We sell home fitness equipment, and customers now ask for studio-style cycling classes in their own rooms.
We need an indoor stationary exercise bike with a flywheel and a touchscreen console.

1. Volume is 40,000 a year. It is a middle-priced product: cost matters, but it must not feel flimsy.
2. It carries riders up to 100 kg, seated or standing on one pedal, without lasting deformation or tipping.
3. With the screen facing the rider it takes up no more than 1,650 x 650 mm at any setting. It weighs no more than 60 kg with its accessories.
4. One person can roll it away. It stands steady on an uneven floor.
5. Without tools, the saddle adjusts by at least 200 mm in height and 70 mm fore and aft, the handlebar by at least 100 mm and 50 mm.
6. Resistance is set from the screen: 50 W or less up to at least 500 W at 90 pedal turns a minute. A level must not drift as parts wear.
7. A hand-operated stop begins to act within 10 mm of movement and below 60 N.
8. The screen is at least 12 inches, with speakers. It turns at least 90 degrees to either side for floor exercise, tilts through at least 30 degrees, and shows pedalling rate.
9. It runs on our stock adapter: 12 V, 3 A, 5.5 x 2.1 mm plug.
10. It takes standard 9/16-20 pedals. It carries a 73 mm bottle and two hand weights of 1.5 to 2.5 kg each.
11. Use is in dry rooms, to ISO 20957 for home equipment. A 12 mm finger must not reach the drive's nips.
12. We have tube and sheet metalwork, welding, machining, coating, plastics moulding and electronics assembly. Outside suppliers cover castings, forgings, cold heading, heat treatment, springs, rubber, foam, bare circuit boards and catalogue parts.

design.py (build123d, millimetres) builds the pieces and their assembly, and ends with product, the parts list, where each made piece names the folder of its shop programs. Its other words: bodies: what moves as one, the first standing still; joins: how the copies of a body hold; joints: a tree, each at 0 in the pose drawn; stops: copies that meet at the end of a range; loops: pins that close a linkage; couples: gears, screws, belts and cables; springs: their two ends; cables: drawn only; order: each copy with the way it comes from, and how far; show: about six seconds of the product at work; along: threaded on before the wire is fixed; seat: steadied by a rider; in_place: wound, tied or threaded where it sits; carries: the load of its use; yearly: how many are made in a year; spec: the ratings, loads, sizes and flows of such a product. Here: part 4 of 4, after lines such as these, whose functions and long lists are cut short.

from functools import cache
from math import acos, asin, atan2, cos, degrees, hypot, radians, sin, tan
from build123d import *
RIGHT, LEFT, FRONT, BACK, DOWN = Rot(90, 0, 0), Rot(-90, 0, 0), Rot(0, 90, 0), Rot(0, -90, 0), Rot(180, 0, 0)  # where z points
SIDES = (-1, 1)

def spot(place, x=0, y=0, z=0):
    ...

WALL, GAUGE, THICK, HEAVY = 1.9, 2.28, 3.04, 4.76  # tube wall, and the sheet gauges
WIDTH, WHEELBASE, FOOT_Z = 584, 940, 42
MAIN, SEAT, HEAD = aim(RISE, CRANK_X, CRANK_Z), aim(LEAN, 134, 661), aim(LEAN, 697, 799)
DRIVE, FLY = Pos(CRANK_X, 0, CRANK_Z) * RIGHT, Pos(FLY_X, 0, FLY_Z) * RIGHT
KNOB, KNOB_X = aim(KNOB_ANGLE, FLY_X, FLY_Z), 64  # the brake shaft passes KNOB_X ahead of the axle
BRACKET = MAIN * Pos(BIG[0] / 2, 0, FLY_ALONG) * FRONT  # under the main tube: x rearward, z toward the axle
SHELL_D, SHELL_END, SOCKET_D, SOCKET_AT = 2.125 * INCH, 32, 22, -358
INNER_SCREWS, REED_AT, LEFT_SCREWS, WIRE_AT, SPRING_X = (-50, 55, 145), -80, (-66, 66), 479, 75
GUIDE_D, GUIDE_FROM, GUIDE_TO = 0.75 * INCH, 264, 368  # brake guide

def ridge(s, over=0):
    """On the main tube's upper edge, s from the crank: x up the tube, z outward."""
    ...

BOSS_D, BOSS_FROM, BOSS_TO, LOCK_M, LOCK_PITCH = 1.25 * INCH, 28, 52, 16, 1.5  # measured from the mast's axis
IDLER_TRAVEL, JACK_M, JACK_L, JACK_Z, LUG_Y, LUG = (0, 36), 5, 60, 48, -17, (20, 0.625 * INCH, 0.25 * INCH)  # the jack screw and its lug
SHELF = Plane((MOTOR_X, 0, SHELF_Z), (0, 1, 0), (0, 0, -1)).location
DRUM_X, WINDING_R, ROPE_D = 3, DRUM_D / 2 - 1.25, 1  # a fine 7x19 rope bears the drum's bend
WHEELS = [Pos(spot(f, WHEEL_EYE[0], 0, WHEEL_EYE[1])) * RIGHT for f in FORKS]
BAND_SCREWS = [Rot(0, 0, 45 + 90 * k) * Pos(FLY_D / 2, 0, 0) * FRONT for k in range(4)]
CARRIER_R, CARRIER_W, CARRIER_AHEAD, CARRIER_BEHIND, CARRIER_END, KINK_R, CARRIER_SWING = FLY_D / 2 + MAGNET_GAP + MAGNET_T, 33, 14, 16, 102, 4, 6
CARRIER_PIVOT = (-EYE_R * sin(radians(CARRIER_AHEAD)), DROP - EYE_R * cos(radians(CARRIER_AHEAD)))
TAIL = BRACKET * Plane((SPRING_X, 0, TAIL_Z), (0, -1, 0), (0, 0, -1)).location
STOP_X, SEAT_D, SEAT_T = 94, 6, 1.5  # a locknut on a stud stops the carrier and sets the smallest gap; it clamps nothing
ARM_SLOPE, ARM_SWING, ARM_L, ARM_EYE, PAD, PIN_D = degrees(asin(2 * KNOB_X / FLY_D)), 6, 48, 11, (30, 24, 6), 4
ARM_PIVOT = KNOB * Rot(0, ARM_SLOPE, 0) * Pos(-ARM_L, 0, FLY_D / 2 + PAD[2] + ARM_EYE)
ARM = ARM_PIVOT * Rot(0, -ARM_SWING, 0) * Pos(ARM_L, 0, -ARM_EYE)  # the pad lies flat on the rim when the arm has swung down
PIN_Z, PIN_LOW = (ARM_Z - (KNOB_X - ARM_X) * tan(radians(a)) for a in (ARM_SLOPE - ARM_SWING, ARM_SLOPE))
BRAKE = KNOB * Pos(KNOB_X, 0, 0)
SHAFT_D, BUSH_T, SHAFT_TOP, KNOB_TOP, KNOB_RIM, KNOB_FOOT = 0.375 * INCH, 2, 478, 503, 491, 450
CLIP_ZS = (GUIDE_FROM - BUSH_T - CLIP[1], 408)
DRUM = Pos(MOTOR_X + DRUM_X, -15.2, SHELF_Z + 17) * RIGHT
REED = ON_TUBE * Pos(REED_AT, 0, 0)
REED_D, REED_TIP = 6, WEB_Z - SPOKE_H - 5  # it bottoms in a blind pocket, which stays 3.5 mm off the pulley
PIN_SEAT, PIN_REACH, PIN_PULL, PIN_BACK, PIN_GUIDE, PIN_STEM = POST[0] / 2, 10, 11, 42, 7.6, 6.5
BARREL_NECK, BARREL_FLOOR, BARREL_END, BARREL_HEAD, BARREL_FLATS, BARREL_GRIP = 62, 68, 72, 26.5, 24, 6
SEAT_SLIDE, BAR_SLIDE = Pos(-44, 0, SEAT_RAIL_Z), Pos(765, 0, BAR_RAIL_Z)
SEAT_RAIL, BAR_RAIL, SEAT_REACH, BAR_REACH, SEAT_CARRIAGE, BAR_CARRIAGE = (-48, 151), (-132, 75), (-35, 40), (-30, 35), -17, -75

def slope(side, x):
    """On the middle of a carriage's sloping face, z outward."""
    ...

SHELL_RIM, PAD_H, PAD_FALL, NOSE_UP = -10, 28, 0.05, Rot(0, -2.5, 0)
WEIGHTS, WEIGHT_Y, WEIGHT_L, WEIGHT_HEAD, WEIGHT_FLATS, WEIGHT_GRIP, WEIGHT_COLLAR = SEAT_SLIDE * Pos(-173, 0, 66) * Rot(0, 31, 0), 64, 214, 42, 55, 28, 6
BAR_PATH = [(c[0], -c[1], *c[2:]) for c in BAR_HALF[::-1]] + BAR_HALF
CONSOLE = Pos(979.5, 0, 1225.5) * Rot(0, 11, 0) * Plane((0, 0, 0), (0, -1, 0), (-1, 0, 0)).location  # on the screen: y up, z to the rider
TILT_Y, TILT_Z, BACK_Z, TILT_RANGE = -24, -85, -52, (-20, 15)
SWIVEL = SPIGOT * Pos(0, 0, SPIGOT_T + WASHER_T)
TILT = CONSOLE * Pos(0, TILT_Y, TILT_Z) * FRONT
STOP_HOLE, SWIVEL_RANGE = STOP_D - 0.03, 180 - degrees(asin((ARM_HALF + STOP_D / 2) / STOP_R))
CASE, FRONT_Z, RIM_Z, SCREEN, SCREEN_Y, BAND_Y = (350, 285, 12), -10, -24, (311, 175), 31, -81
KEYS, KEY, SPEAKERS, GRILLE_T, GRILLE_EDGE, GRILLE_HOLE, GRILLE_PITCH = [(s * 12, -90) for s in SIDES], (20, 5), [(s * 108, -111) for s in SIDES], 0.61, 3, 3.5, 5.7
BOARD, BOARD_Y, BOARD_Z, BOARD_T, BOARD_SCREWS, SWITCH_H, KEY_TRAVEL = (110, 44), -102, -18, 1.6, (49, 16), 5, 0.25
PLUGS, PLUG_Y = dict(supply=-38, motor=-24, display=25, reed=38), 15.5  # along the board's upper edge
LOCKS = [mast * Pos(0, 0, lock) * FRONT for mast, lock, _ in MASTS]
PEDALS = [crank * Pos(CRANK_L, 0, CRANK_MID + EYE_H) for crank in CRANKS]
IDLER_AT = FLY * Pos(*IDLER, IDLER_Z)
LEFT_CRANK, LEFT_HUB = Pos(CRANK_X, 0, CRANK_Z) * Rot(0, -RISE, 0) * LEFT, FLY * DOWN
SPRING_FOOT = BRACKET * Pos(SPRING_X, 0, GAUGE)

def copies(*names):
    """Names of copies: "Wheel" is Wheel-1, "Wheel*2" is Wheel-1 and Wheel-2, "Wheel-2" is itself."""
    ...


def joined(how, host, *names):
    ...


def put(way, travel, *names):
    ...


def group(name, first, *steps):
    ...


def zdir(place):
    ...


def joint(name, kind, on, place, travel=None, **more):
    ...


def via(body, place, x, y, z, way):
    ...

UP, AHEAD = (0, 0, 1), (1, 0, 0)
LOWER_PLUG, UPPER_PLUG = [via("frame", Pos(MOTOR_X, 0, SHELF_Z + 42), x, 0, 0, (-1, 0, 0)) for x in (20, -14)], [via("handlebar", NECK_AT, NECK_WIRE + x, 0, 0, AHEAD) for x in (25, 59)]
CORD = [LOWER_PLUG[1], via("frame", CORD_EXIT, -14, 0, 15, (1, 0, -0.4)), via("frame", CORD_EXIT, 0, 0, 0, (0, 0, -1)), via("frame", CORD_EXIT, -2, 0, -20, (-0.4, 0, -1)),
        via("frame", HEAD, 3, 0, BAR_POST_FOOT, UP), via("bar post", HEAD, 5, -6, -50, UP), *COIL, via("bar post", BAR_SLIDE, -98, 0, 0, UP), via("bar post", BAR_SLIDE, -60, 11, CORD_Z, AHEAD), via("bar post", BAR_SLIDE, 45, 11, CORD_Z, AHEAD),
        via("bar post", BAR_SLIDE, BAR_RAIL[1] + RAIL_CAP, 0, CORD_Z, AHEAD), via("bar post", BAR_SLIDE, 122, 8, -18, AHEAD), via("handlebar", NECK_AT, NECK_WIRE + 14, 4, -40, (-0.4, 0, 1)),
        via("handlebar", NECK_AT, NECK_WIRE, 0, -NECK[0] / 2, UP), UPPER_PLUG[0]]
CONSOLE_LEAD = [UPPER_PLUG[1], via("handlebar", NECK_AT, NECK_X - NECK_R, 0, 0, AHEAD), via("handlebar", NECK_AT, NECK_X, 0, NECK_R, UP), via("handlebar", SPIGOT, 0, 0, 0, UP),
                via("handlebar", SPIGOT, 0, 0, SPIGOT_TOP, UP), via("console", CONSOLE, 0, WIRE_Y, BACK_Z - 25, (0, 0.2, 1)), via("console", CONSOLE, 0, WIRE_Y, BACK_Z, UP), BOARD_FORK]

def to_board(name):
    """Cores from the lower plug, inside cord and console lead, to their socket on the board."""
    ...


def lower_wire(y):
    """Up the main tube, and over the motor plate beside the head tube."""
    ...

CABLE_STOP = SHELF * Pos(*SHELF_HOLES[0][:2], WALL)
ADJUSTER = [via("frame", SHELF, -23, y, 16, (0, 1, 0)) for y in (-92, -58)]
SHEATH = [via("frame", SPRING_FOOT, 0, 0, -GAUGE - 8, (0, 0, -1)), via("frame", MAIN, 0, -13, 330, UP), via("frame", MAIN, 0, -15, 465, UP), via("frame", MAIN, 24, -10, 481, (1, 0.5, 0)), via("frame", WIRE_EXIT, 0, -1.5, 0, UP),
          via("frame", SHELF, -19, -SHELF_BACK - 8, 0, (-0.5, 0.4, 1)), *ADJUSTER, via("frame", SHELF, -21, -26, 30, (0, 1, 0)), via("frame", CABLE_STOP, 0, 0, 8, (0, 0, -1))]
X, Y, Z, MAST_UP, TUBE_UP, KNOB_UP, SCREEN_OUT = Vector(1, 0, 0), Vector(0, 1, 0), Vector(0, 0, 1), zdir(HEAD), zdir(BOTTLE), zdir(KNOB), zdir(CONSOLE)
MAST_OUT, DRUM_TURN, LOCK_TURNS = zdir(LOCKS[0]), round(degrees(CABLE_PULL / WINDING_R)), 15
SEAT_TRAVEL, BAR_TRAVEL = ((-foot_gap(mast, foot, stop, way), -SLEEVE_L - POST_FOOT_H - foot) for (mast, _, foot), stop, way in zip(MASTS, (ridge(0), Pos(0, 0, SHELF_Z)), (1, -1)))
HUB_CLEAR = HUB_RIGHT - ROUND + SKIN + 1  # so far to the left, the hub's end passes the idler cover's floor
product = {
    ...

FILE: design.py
    "bodies": {
        "frame": copies("Main tube"),
        "crank": copies("Spindle", "Snap ring", "Crank bearing inner*2", "Flange", "Pulley", "Backing ring", "Pulley screw*4", "Pulley nut*4", "Sensor magnet*2", "Right crank", "Left crank",
                        "Crank nut*2", "Crank cap*2", "Right pedal spindle", "Left pedal spindle"),
        "right pedal": copies("Right pedal"), "left pedal": copies("Left pedal"), "right wheel": ["Wheel-1"], "left wheel": ["Wheel-2"],
        "flywheel": copies("Flywheel", "Eddy band", "Band screw*4", "Hub", "Hub bearing outer*2"), "idler": copies("Idler roller"),
        "drum": copies("Motor drum"), "carrier": copies("Carrier", "Arc magnet*4", "Spring seat-2"),
        "brake": copies("Brake shaft", "Brake pin", "Brake clip*2", "Brake washer", "Brake knob"), "brake arm": copies("Brake arm", "Brake pad"),
        "seat lock": ["Lock barrel-1"], "bar lock": ["Lock barrel-2"], "seat pin": copies("Lock pin", "Lock handle", "Lock screw"), "bar pin": ["Lock pin-2", "Lock handle-2", "Lock screw-2"],
        "seat post": copies("Seat post", "Post foot", "Foot pin", "Post head", "Seat rail", "Rail cap", "Flat cap"), "bar post": copies("Bar post", "Post foot-2", "Foot pin-2", "Post head-2", "Bar rail", "Rail cap-2", "Cord cap"),
        "saddle": copies("Seat carriage", "Seat liner", "Closed nut", "Saddle stub", "Saddle clamp", "Clamp cheek*2", "Clamp nut*2", "Saddle rail", "Nose washer", "Nose screw",
                         "Saddle shell", "Saddle pad", "Saddle cover", "Rest pad*2", "Rest tab*2", "Rest screw*2", "Weight rest", "Hand weight*2"),
        "seat lever": copies("Lever", "Clamp plate"), "bar lever": ["Lever-2", "Clamp plate-2"],
        "handlebar": copies("Bar carriage", "Bar liner", "Closed nut-2", "Handlebar", "Centre loop", "Right tape", "Left tape", "Loop tape", "Bar plug*2", "Stem", "Tongue", "Neck", "Neck screw*2", "Grommet-2", "Spigot", "Swivel stop",
                            "Swivel washer*2", "Swivel nut"),
        "swivel": copies("Swivel head"),
        "console": copies("Tilt bracket", "Tilt washer*2", "Tilt bolt", "Tilt nut", "Mount screw*4", "Console back", "Console front", "Case screw*6", "Grille", "Display", "Display tape", "Speaker*2",
                          "Board", "Key switch*2", "Board screw*4"),
        "easier key": copies("Key", "Switch button"), "harder key": ["Key-2", "Switch button-2"],
    },

    "joins": [  # welds are MIG; glue is epoxy on band, magnets, reed switch and saddle rails, contact glue on felt and foam, foam tape in the console, and the grip tape's own backing
        *joined("weld", "Base tube", "Rear plate", "Front plate"),
        *joined("weld", "Main tube", "Base tube", "Rear plate", "Seat tube", "Brace", "Head tube", "Crank shell", "Brake guide", "Brake bracket"),
        *joined("weld", "Seat tube", "Brace", "Lock boss"), *joined("weld", "Head tube", "Lock boss-2", "Motor plate", "Right leg", "Left leg"),
        *joined("weld", "Right leg", "Front plate", "Right axle plate"), *joined("weld", "Left leg", "Front plate", "Left axle plate"),
        *joined("weld", "Front stabilizer", "Wheel fork*2"), *joined("weld", "Spindle", "Flange"), *joined("weld", "Right axle plate", "Idler lug"),
        *joined("weld", "Post head", "Seat post", "Seat rail"), *joined("weld", "Post head-2", "Bar post", "Bar rail"),
        *joined("weld", "Seat carriage", "Closed nut", "Saddle stub", "Rest pad*2"), *joined("weld", "Bar carriage", "Closed nut-2", "Stem"), *joined("weld", "Stem", "Tongue"),
        *joined("weld", "Handlebar", "Stem", "Bar carriage", "Centre loop"), *joined("weld", "Neck", "Spigot"), *joined("weld", "Weight rest", "Rest tab*2"), *joined("weld", "Bottle holder", "Holder strap*2"),
        # Rivet nuts are upset behind the tube's wall; the bulge is left off
        *joined("crimp", "Rear stabilizer", "Rivet nut M8*2", "Rivet nut M8-5", "Rivet nut M8-6"), *joined("crimp", "Front stabilizer", "Rivet nut M8-3", "Rivet nut M8-4"),
        *joined("crimp", "Main tube", "Rivet nut M5*2"),
        *joined("press", "Rear stabilizer", "End cap*2"), *joined("press", "Front stabilizer", "End cap-3", "End cap-4"),
        *joined("press", "Crank shell", "Crank bearing outer*2"), *joined("press", "Spindle", "Crank bearing inner*2"), *joined("snap", "Spindle", "Snap ring"),
        *joined("snap", "Crank shell", "Shell ring*2"), *joined("snap", "Idler axle", "Idler clip"),
        *joined("glue", "Pulley", "Sensor magnet*2"), *joined("press", "Right crank", "Spindle", "Crank cap"), *joined("press", "Left crank", "Spindle", "Crank cap-2"),
        *joined("press", "Hub", "Flywheel", "Hub bearing outer*2"), *joined("glue", "Flywheel", "Eddy band"), *joined("glue", "Carrier", "Arc magnet*4"),
        *joined("press", "Brake bracket", "Spring seat"), *joined("press", "Carrier", "Spring seat-2"), *joined("glue", "Brake arm", "Brake pad"),
        *joined("press", "Brake guide", "Brake bush*2"), *joined("press", "Brake shaft", "Brake pin", "Brake knob"), *joined("snap", "Brake shaft", "Brake clip*2"),
        *[[f"Pivot clip-{n}", f"Pivot pin-{n}", "snap"] for n in (1, 2)],
        *joined("press", "Brake bracket", "Stop stud"),  # self-clinching; its flush, ribbed head is left off
        *joined("snap", "Main tube", "Grommet", "Power socket"), *joined("snap", "Neck", "Grommet-2"), *joined("snap", "Head tube", "Grommet-3"),
        *joined("glue", "Inner belt cover", "Reed switch"), *joined("snap", "Outer belt cover", "Pulley cover", "Hub cover"),
        *joined("snap", "Seat tube", "Post sleeve"), *joined("snap", "Head tube", "Post sleeve-2"),
        *joined("press", "Seat post", "Post foot", "Foot pin"), *joined("press", "Bar post", "Post foot-2", "Foot pin-2"),
        *joined("snap", "Seat rail", "Rail cap", "Flat cap"), *joined("snap", "Bar rail", "Rail cap-2", "Cord cap"), *joined("press", "Handlebar", "Bar plug*2"),
        *joined("glue", "Handlebar", "Right tape", "Left tape"), *joined("glue", "Centre loop", "Loop tape"),
        # The clamp's nuts also set the saddle's tilt and its place on the rails; it is drawn as set
        *joined("clamp", "Saddle clamp", "Saddle stub"), *joined("glue", "Saddle shell", "Saddle rail", "Saddle pad"), *joined("glue", "Saddle pad", "Saddle cover"),

        *joined("rests", "Weight rest", "Hand weight*2"), *joined("press", "Spigot", "Swivel stop"),
        *joined("glue", "Console front", "Grille", "Display tape", "Speaker*2"), *joined("glue", "Display tape", "Display"), *joined("solder", "Board", "Key switch*2"),
    ],
    "joints": [
        joint("crank", "hinge", "frame", LEFT_CRANK, holds_by="hand"), joint("flywheel", "hinge", "frame", LEFT_HUB), joint("idler", "hinge", "frame", IDLER_AT * DOWN),
        joint("right pedal", "hinge", "crank", PEDALS[0], holds_by="hand"), joint("left pedal", "hinge", "crank", PEDALS[1] * DOWN, holds_by="hand"),
        # The levelling feet screw in and out by hand, and the jack screw moves the idler along its slot; both are drawn as set
        joint("right wheel", "hinge", "frame", WHEELS[0]), joint("left wheel", "hinge", "frame", WHEELS[1]),
        joint("drum", "hinge", "frame", DRUM * DOWN, (0, DRUM_TURN), holds_by=copies("Motor", "Motor drum")),
        joint("carrier", "hinge", "frame", BRACKET * Pos(CARRIER_PIVOT[0], 0, CARRIER_PIVOT[1]) * LEFT, (0, CARRIER_SWING)),
        joint("brake", "slide", "frame", BRAKE * Pos(0, 0, GUIDE_TO) * DOWN, (0, PIN_Z - PIN_LOW)), joint("brake arm", "hinge", "frame", ARM_PIVOT * LEFT, (0, ARM_SWING)),
        *[joint(f"{name} lock", "screw", "frame", at, (0, LOCK_TURNS * 360), pitch=LOCK_PITCH, comes_out=True) for name, at in zip(("seat", "bar"), LOCKS)],
        *[joint(f"{name} pin", "slide", f"{name} lock", at * Pos(0, 0, PIN_BACK), (0, PIN_PULL)) for name, at in zip(("seat", "bar"), LOCKS)],
        # Four turns and a pull free a post; let go, the pin drops into the next of the holes, 25 mm apart
        joint("seat post", "slide", "frame", SEAT, SEAT_TRAVEL, after={"seat lock": 4 * 360, "seat pin": PIN_PULL}, holds_by=copies("Lock pin", "Seat post")),
        joint("bar post", "slide", "frame", HEAD, BAR_TRAVEL, after={"bar lock": 4 * 360, "bar pin": PIN_PULL}, holds_by=copies("Lock pin-2", "Bar post")),
        joint("saddle", "slide", "seat post", SEAT_SLIDE * FRONT, SEAT_REACH, after={"seat lever": 40}, holds_by=copies("Seat liner", "Seat rail")),
        joint("handlebar", "slide", "bar post", BAR_SLIDE * FRONT, BAR_REACH, after={"bar lever": 25}, holds_by=copies("Bar liner", "Bar rail")),
        # One swing of each ratchet lever; pulled down and swung back, it goes on until it comes out
        joint("seat lever", "screw", "saddle", SEAT_SLIDE * DOWN, (0, 40), pitch=1.25),
        joint("bar lever", "screw", "handlebar", BAR_SLIDE * DOWN, (0, 25), pitch=1.25),
        joint("swivel", "hinge", "handlebar", SWIVEL, (-SWIVEL_RANGE, SWIVEL_RANGE), holds_by=copies("Swivel washer", "Swivel head")),
        joint("console", "hinge", "swivel", TILT, TILT_RANGE, holds_by=copies("Tilt washer", "Swivel head")),
        *[joint(name, "slide", "console", CONSOLE * Pos(*at) * DOWN, (0, KEY_TRAVEL)) for name, at in zip(("easier key", "harder key"), KEYS)],
    ],
    "stops": [{"joint": j, "at": at, "between": copies(*pair)} for j, at, pair in [
        ("carrier", 0, ("Carrier", "Stop nut")), ("carrier", CARRIER_SWING, ("Spring seat*2",)), ("brake", 0, ("Brake clip", "Brake bush")), ("brake", PIN_Z - PIN_LOW, ("Brake pad", "Eddy band")),
        ("seat post", SEAT_TRAVEL[0], ("Post foot", "Main tube")), ("seat post", SEAT_TRAVEL[1], ("Post foot", "Post sleeve")),
        ("bar post", BAR_TRAVEL[0], ("Post foot-2", "Motor plate")), ("bar post", BAR_TRAVEL[1], ("Post foot-2", "Post sleeve-2")),
        *[(f"{name} pin", at, (f"{part}-{n}", f"Lock barrel-{n}")) for n, name in ((1, "seat"), (2, "bar")) for at, part in ((0, "Lock handle"), (PIN_PULL, "Lock pin"))],
        *[("saddle", at, ("Lever", "Seat rail")) for at in SEAT_REACH], *[("handlebar", at, ("Lever-2", "Bar rail")) for at in BAR_REACH],
        *[("swivel", s * SWIVEL_RANGE, ("Swivel head", "Swivel stop")) for s in SIDES], *[("console", at, ("Tilt bracket", "Swivel head")) for at in TILT_RANGE]]],
    "loops": [{"between": ["brake arm", "brake"], "type": "slot", "at": spot(BRAKE, z=PIN_Z), "axis": Y, "along": Plane(ARM).x_dir}],
    "couples": [
        {"follows": "flywheel", "drive": "crank", "between": copies("Hub", "Pulley"), "belt": "Belt-1"},
        {"follows": "idler", "drive": "crank", "between": copies("Idler roller", "Pulley"), "belt": "Belt-1", "crossed": True},  # it runs on the belt's back, so it turns the other way
        {"follows": "carrier", "drive": "drum", "ratio": CARRIER_SWING / DRUM_TURN, "cable": True},
    ],
    "springs": [
        {"copy": "Magnet spring-1", "from": ["frame", spot(SPRING_FOOT, z=SEAT_T)], "to": ["carrier", spot(TAIL, z=THICK + SEAT_T)]},
        {"copy": "Brake spring-1", "from": ["frame", spot(BRAKE, z=GUIDE_TO + BUSH_T)], "to": ["brake", spot(BRAKE, z=CLIP_ZS[1] - 2)]},
        *[{"copy": f"Lock spring-{k + 1}", "from": [f"{name} pin", spot(LOCKS[k], z=PIN_BACK)], "to": [f"{name} lock", spot(LOCKS[k], z=BARREL_FLOOR)]} for k, name in enumerate(("seat", "bar"))],
    ],
    "cables": [
        # The resistance cable is a lined Bowden cable with an in-line barrel adjuster. Its ferrules bear on the steel of bracket and motor plate;
        # its wire is threaded from the carrier's tail, where the nipple stays, and is clamped at the drum
        {"d": ROPE_D, "finish": "steel", "through": [via("carrier", TAIL, 0, 0, 0, (0, 0, 1)), *SHEATH, via("drum", DRUM, -WINDING_R, 0, 3, (0, 1, 0))]},
        {"d": 4, "finish": "black rubber", "through": SHEATH},
        *[{"d": 7.5, "finish": "steel", "through": [via(body, at, 0, 0, z, (0, 0, 1)) for z in (0, length)]}
          for body, at, length in (("carrier", TAIL * DOWN, 4), ("frame", BRACKET * Pos(SPRING_X, 0, 0) * DOWN, 8), ("frame", CABLE_STOP, 8))],
        {"d": 9, "finish": "steel", "through": ADJUSTER},
        {"d": 2.4, "finish": "black rubber", "through": [  # two cores from the socket, for a protected 12 V 3 A plug-in adapter
            via("frame", ridge(SOCKET_AT), 0, 0, -18, (0, 0, -1)), via("frame", MAIN, 5, 0, -300, UP), via("frame", MAIN, 33, 0, 0, UP), *lower_wire(0), *to_board("supply")]},
        {"d": 2.4, "finish": "black rubber", "through": [  # reed switch, two cores
            via("frame", DRIVE * REED, 0, 0, REED_TIP - 22, (0, 0, -1)), via("frame", MAIN, 32, 3, 0, UP), *lower_wire(2.4), *to_board("reed")]},
        {"d": 2.4, "finish": "black rubber", "through": [  # motor and potentiometer, five cores
            via("frame", SHELF, 0, 14, -24, (0, 1, 0)), via("frame", SHELF, 0, 30, -33, (0, 0, -1)), *to_board("motor")]},
        # The eight-core cord is coiled inside the post and hangs in a loop before the slide. Its round plugs, under the motor cover and in the neck, pass every hole on its way. A tough sleeve is shrunk onto it where it crosses the post's head
        *[{"d": d, "finish": "black rubber", "through": run} for d, run in ((8.5, LOWER_PLUG), (5, CORD), (6.5, CORD[-9:-6]), (8.5, UPPER_PLUG), (5, CONSOLE_LEAD))],
        {"d": 3, "finish": "black rubber", "through": [  # supply and serial line of the display
            via("console", CONSOLE, PLUGS["display"], BOARD_Y + PLUG_Y, BOARD_Z + 1, (0, 1, 0)), via("console", CONSOLE, PLUGS["display"], SCREEN_Y - 75, -14, (0, 1, 0))]},
        *[{"d": 1.4, "finish": "black rubber", "through": [via("console", CONSOLE, x + dx, y + 9, -12, (0, 1, 0)), via("console", CONSOLE, x * 0.7 + dx, SCREEN_Y - 75, -14, (0, 1, 0))]}
          for x, y in SPEAKERS for dx in (-3, 3)],
    ],
    "order": [
        put(None, 0, "Base tube"), put(-X, 60, "Rear plate"), put(X, 60, "Front plate"),
        group("main tube", "Main tube", put(Y, 90, "Crank shell")), put(Z, 60, "@main tube"), put(KNOB_UP, 130, "Brake guide"),
        group("bracket", "Brake bracket", put(TUBE_UP, 50, "Stop stud")), put(-TUBE_UP, 40, "@bracket"),
        put(TUBE_UP, 60, "Seat tube"), put(MAST_UP + TUBE_UP / 2 + X, 120, "Brace"), put(MAST_OUT, 60, "Head tube"), put(-Z, 20, "Motor plate"),
        put(MAST_OUT, 30, "Lock boss*2"), put(-Y, 100, "Right leg"), put(Y, 100, "Left leg"), put(-MAST_OUT, 20, "Right axle plate", "Left axle plate"), put(-Z, 20, "Idler lug"),
        put(TUBE_UP, 30, "Rivet nut M5*2"), put(TUBE_UP, 30, "Power socket"), put(-TUBE_UP, 6, "Grommet"), put(MAST_OUT, 6, "Grommet-3"),
        group("rear", "Rear stabilizer", put(Z, 30, "Rivet nut M8*2"), put(-Z, 30, "Rivet nut M8-5", "Rivet nut M8-6"), put(-Y, 30, "End cap"), put(Y, 30, "End cap-2"),
              put(-Z, 30, "Levelling foot*2")),
        put(-Z, 50, "@rear"),
        group("front", "Front stabilizer", put(X, 50, "Wheel fork*2"), put(Z, 30, "Rivet nut M8-3", "Rivet nut M8-4"), put(-Y, 30, "End cap-3"), put(Y, 30, "End cap-4"),
              put(-Z, 30, "Front foot*2"), put(-Z, 30, "Foot screw*2"),
              *[step for n in (1, 2) for step in (group(f"wheel {n}", f"Wheel-{n}", put(Y, 30, f"Wheel sleeve-{n}")), put(X, 70, f"@wheel {n}"))],
              put(-Y, 50, "Wheel bolt"), put(Y, 50, "Wheel bolt-2"), put(Y, 20, "Wheel nut"), put(-Y, 20, "Wheel nut-2")),
        put(-Z, 50, "@front"), put(Z, 40, "Stabilizer screw*4"),
        put(-KNOB_UP, 20, "Brake bush"), put(KNOB_UP, 20, "Brake bush-2"), put(-TUBE_UP, 40, "Spring seat"), put(-TUBE_UP, 50, "Magnet spring"),
        group("carrier", "Carrier", put(TUBE_UP, 20, "Spring seat-2"), put(-TUBE_UP, 20, "Arc magnet*4")), put(-TUBE_UP, 50, "@carrier"),
        group("brake", "Brake arm", put(-KNOB_UP, 20, "Brake pad"), put(KNOB_UP, 30, "Brake shaft"), put(Y, 40, "Brake pin"), put(Plane(KNOB).x_dir, 30, "Brake clip")),
        {"put": ["@brake"], "path": [KNOB_UP * -240, Z * -50, X * 300]}, put(Y, 60, "Pivot pin*2"), put(-Plane(BRACKET).x_dir, 10, "Pivot clip*2"), put(-TUBE_UP, 20, "Stop nut"),
        put(KNOB_UP, 120, "Brake spring"), put(KNOB_UP, 90, "Brake washer"), put(Plane(KNOB).x_dir, 20, "Brake clip-2"),
        put(Z, 50, "Motor", "Motor drum"), put(Z, 40, "Motor screw*4"),
        group("idler", "Idler axle", put(Y, 30, "Idler core", "Idler roller"), put(-X, 20, "Idler clip")), put(Y, 40, "@idler"), put(-Y, 20, "Axle nut-3"), put(-Z, JACK_L + 5, "Jack screw"),
        put(-Y, 30, "Shell ring"), put(Y, 30, "Shell ring-2"),
        put(-Y, 30, "Crank bearing outer", "Crank bearing inner"),
        group("inner cover", "Inner belt cover", put(Y, 30, "Reed switch")), put(-Y, 60, "@inner cover"), put(-Y, 20, "Inner cover screw*3"),
        group("spindle", "Spindle", put(-Y, 60, "Flange"), put(Y, 160, "Pulley"), put(Y, 160, "Backing ring"), put(-Y, 40, "Pulley screw*4"), put(Y, 30, "Pulley nut*4"), put(Y, 20, "Sensor magnet*2")),
        # A tube through the open shell backs the right bearing's inner ring; the left bearing is then pressed on by both rings, with the spindle's end on the anvil
        put(-Y, 150, "@spindle"), put(Y, 90, "Crank bearing outer-2", "Crank bearing inner-2"), put(Y, 70, "Snap ring"),
        {"put": ["Idler cover-1"], "path": [Y * HUB_CLEAR, X * 250]}, put(-Y, 20, "Idler cover screw*2"),
        group("flywheel", "Hub", put(Y, 40, "Flywheel"), put(-Y, 40, "Eddy band"), *[put(zdir(FLY * at), 15, f"Band screw-{k + 1}") for k, at in enumerate(BAND_SCREWS)],
              put(-Y, 20, "Hub bearing outer", "Hub bearing inner"), put(Y, 60, "Long spacer"), put(Y, 20, "Hub bearing outer-2", "Hub bearing inner-2")),
        {"put": ["@flywheel"], "path": [TUBE_UP * -2.5, Y * HUB_CLEAR, X * 460]},  # it comes in left of its place, and its hub then passes through the idler cover
        {"put": ["Belt-1"], "in_place": "wound"},  # the endless belt is laid round pulley and hub before the axle goes in
        {"put": ["Short spacer-1"], "path": [Z * -50, Y * -80]}, {"put": ["Long spacer-2"], "path": [Z * -50, Y * 90]}, put(Y, 150, "Axle"), put(-Y, 20, "Axle nut"), put(Y, 20, "Axle nut-2"),
        put(X, 160, "Motor cover"), put(X, 20, "Motor cover screw*2"),
        put(-Y, 90, "Outer belt cover"), put(Y, 60, "Outer cover screw*3"), put(-Y, 30, "Spring washer"), put(-Y, 30, "Plate screw"), put(-Y, 30, "Hub cover"), put(-Y, 30, "Pulley cover"),
        put(Y, 80, "Left crank cover"), put(Y, 30, "Left cover screw*2"), put(Y, 30, "Left hub cover"), put(Y, 30, "Spring washer-2", "Spring washer-3"), put(Y, 30, "Plate screw-2", "Plate screw-3"),
        put(-Y, 40, "Right crank"), put(Y, 40, "Left crank"), put(-Y, 20, "Crank nut"), put(Y, 20, "Crank nut-2"), put(-Y, 20, "Crank cap"), put(Y, 20, "Crank cap-2"),

        put(-Y, 30, "Right pedal spindle", "Right pedal"), put(Y, 30, "Left pedal spindle", "Left pedal"),
        put(KNOB_UP, 300, "Brake cover"), put(KNOB_UP, 40, "Brake knob"),
        group("holder", "Bottle holder", put(-TUBE_UP, 20, "Holder strap*2")), put(TUBE_UP, 30, "@holder"), put(TUBE_UP, 25, "Holder screw*2"),
        group("seat post", "Seat post", put(Z, 20, "Post head"), put(Z, 20, "Seat rail"), put(-X, 20, "Rail cap"), put(X, 20, "Flat cap"), put(-MAST_UP, 260, "Post sleeve"), put(-MAST_UP, 30, "Post foot"), put(-Y, 40, "Foot pin")),
        put(MAST_UP, 270, "@seat post"),
        group("bar post", "Bar post", put(Z, 20, "Post head-2"), put(Z, 20, "Bar rail"), put(-X, 20, "Rail cap-2"), put(X, 20, "Cord cap"), put(-MAST_UP, 230, "Post sleeve-2"), put(-MAST_UP, 30, "Post foot-2"), put(-Y, 40, "Foot pin-2")),
        put(MAST_UP, 240, "@bar post"),
        *[step for n in (1, 2) for step in (group(f"lock {n}", f"Lock barrel-{n}", put(-MAST_OUT, 45, f"Lock spring-{n}"), put(-MAST_OUT, 55, f"Lock pin-{n}"), put(MAST_OUT, 30, f"Lock handle-{n}"),
                                                  put(MAST_OUT, 35, f"Lock screw-{n}")), put(MAST_OUT, 40, f"@lock {n}"))],
        group("seat carriage", "Seat carriage", put(Z, 20, "Closed nut"), put(Z, 20, "Saddle stub"), put(Z, 20, "Rest pad*2"), put(X, 120, "Seat liner")), put(-X, 180, "@seat carriage"),
        put(-Z, 20, "Clamp plate"), put(-Z, 55, "Lever"),
        group("rest", "Weight rest", put(-Z, 20, "Rest tab*2")), put(Z, 90, "@rest"), *[put(zdir(slope(s, 0)), 15, f"Rest screw-{k + 1}") for k, s in enumerate(SIDES)],
        *[{"put": [f"Hand weight-{k + 1}"], "path": [zdir(WEIGHTS) * 50, Y * s * 100]} for k, s in enumerate(SIDES)],
        group("saddle", "Saddle shell", put(-zdir(NOSE_UP), 30, "Saddle rail"), put(-zdir(NOSE_UP), 20, "Nose washer"), put(-zdir(NOSE_UP), 20, "Nose screw"), put(Z, 20, "Saddle pad"),
              put(zdir(NOSE_UP), 45, "Saddle cover"), put(-Z, 50, "Saddle clamp"),
              *[put(Y * s, 25, f"{name}-{k + 1}") for name in ("Clamp cheek", "Clamp nut") for k, s in enumerate(SIDES)]), put(Z, 50, "@saddle"),
        group("handlebar", "Bar carriage", put(Z, 20, "Closed nut-2"), put(Z, 30, "Stem"), put(X, 40, "Tongue"), put(-X, 40, "Handlebar"), put(X, 40, "Centre loop"), put(-X, 120, "Bar liner"),
              *[put(Vector(tip) - Vector(knee[:3]), 20, f"Bar plug-{k + 1}") for k, (tip, knee) in enumerate((BAR_PATH[:2], BAR_PATH[:-3:-1]))]),
        group("neck", "Neck", put(Z, 20, "Spigot"), put(Z, 30, "Swivel stop"), put(-Z, 10, "Grommet-2")),
        {"group": "cockpit", "steps": [put(None, 0, "@handlebar"), put(X, 90, "@neck"), put(-Z, 25, "Neck screw*2")]}, put(X, 180, "@cockpit"),
        put(-Z, 20, "Clamp plate-2"), put(-Z, 55, "Lever-2"),
        {"put": copies("Right tape", "Left tape", "Loop tape"), "in_place": "wound"},
        put(Z, 70, "Swivel washer"), put(Z, 70, "Swivel head"), put(Z, 40, "Swivel washer-2"), put(Z, 40, "Swivel nut"),
        group("board", "Board", put(SCREEN_OUT, 10, "Key switch", "Switch button"), put(SCREEN_OUT, 10, "Key switch-2", "Switch button-2")),
        group("console", "Console front", put(SCREEN_OUT, 10, "Grille"), put(-SCREEN_OUT, 30, "Display tape"), put(-SCREEN_OUT, 30, "Display", "Speaker*2", "Key*2"), put(-SCREEN_OUT, 30, "@board"), put(-SCREEN_OUT, 20, "Board screw*4"),
              put(-SCREEN_OUT, 40, "Console back"), put(-SCREEN_OUT, 30, "Case screw*6"), put(-SCREEN_OUT, 20, "Tilt bracket"), put(-SCREEN_OUT, 40, "Mount screw*4")),
        put(SCREEN_OUT, 70, "@console"), put(Plane(CONSOLE).y_dir, 60, "Tilt washer*2"), put(-Y, 70, "Tilt bolt"), put(Y, 20, "Tilt nut"),
    ],
    "show": [
        {"move": {"crank": 360, "right pedal": 360, "left pedal": 360}, "seconds": 2, "steady": True},
        {"move": {"crank": 720, "right pedal": 720, "left pedal": 720, "drum": DRUM_TURN}, "seconds": 2, "steady": True},
        {"move": {"brake": PIN_Z - PIN_LOW}, "seconds": 0.5}, {"move": {"brake": 0, "swivel": -90, "console": TILT_RANGE[1]}, "seconds": 1.5},
    ],
    "seat": "Saddle pad-1",
    "carries": [{"on": ["Saddle pad-1"], "newtons": 1120}],
    "spec": {"size": [1397, WIDTH, None], "volts": 12, "watts": 24,
             "loads": [{"on": "Right pedal-1", "newtons": 1120, "way": [0, 0, -1]}, {"on": "Handlebar-1", "newtons": 400, "way": [0, 0, -1]},
                       {"on": "Console back-1", "newtons": 100, "way": [0, 0, -1]}, {"joint": "brake", "newtons": 300}]},
}
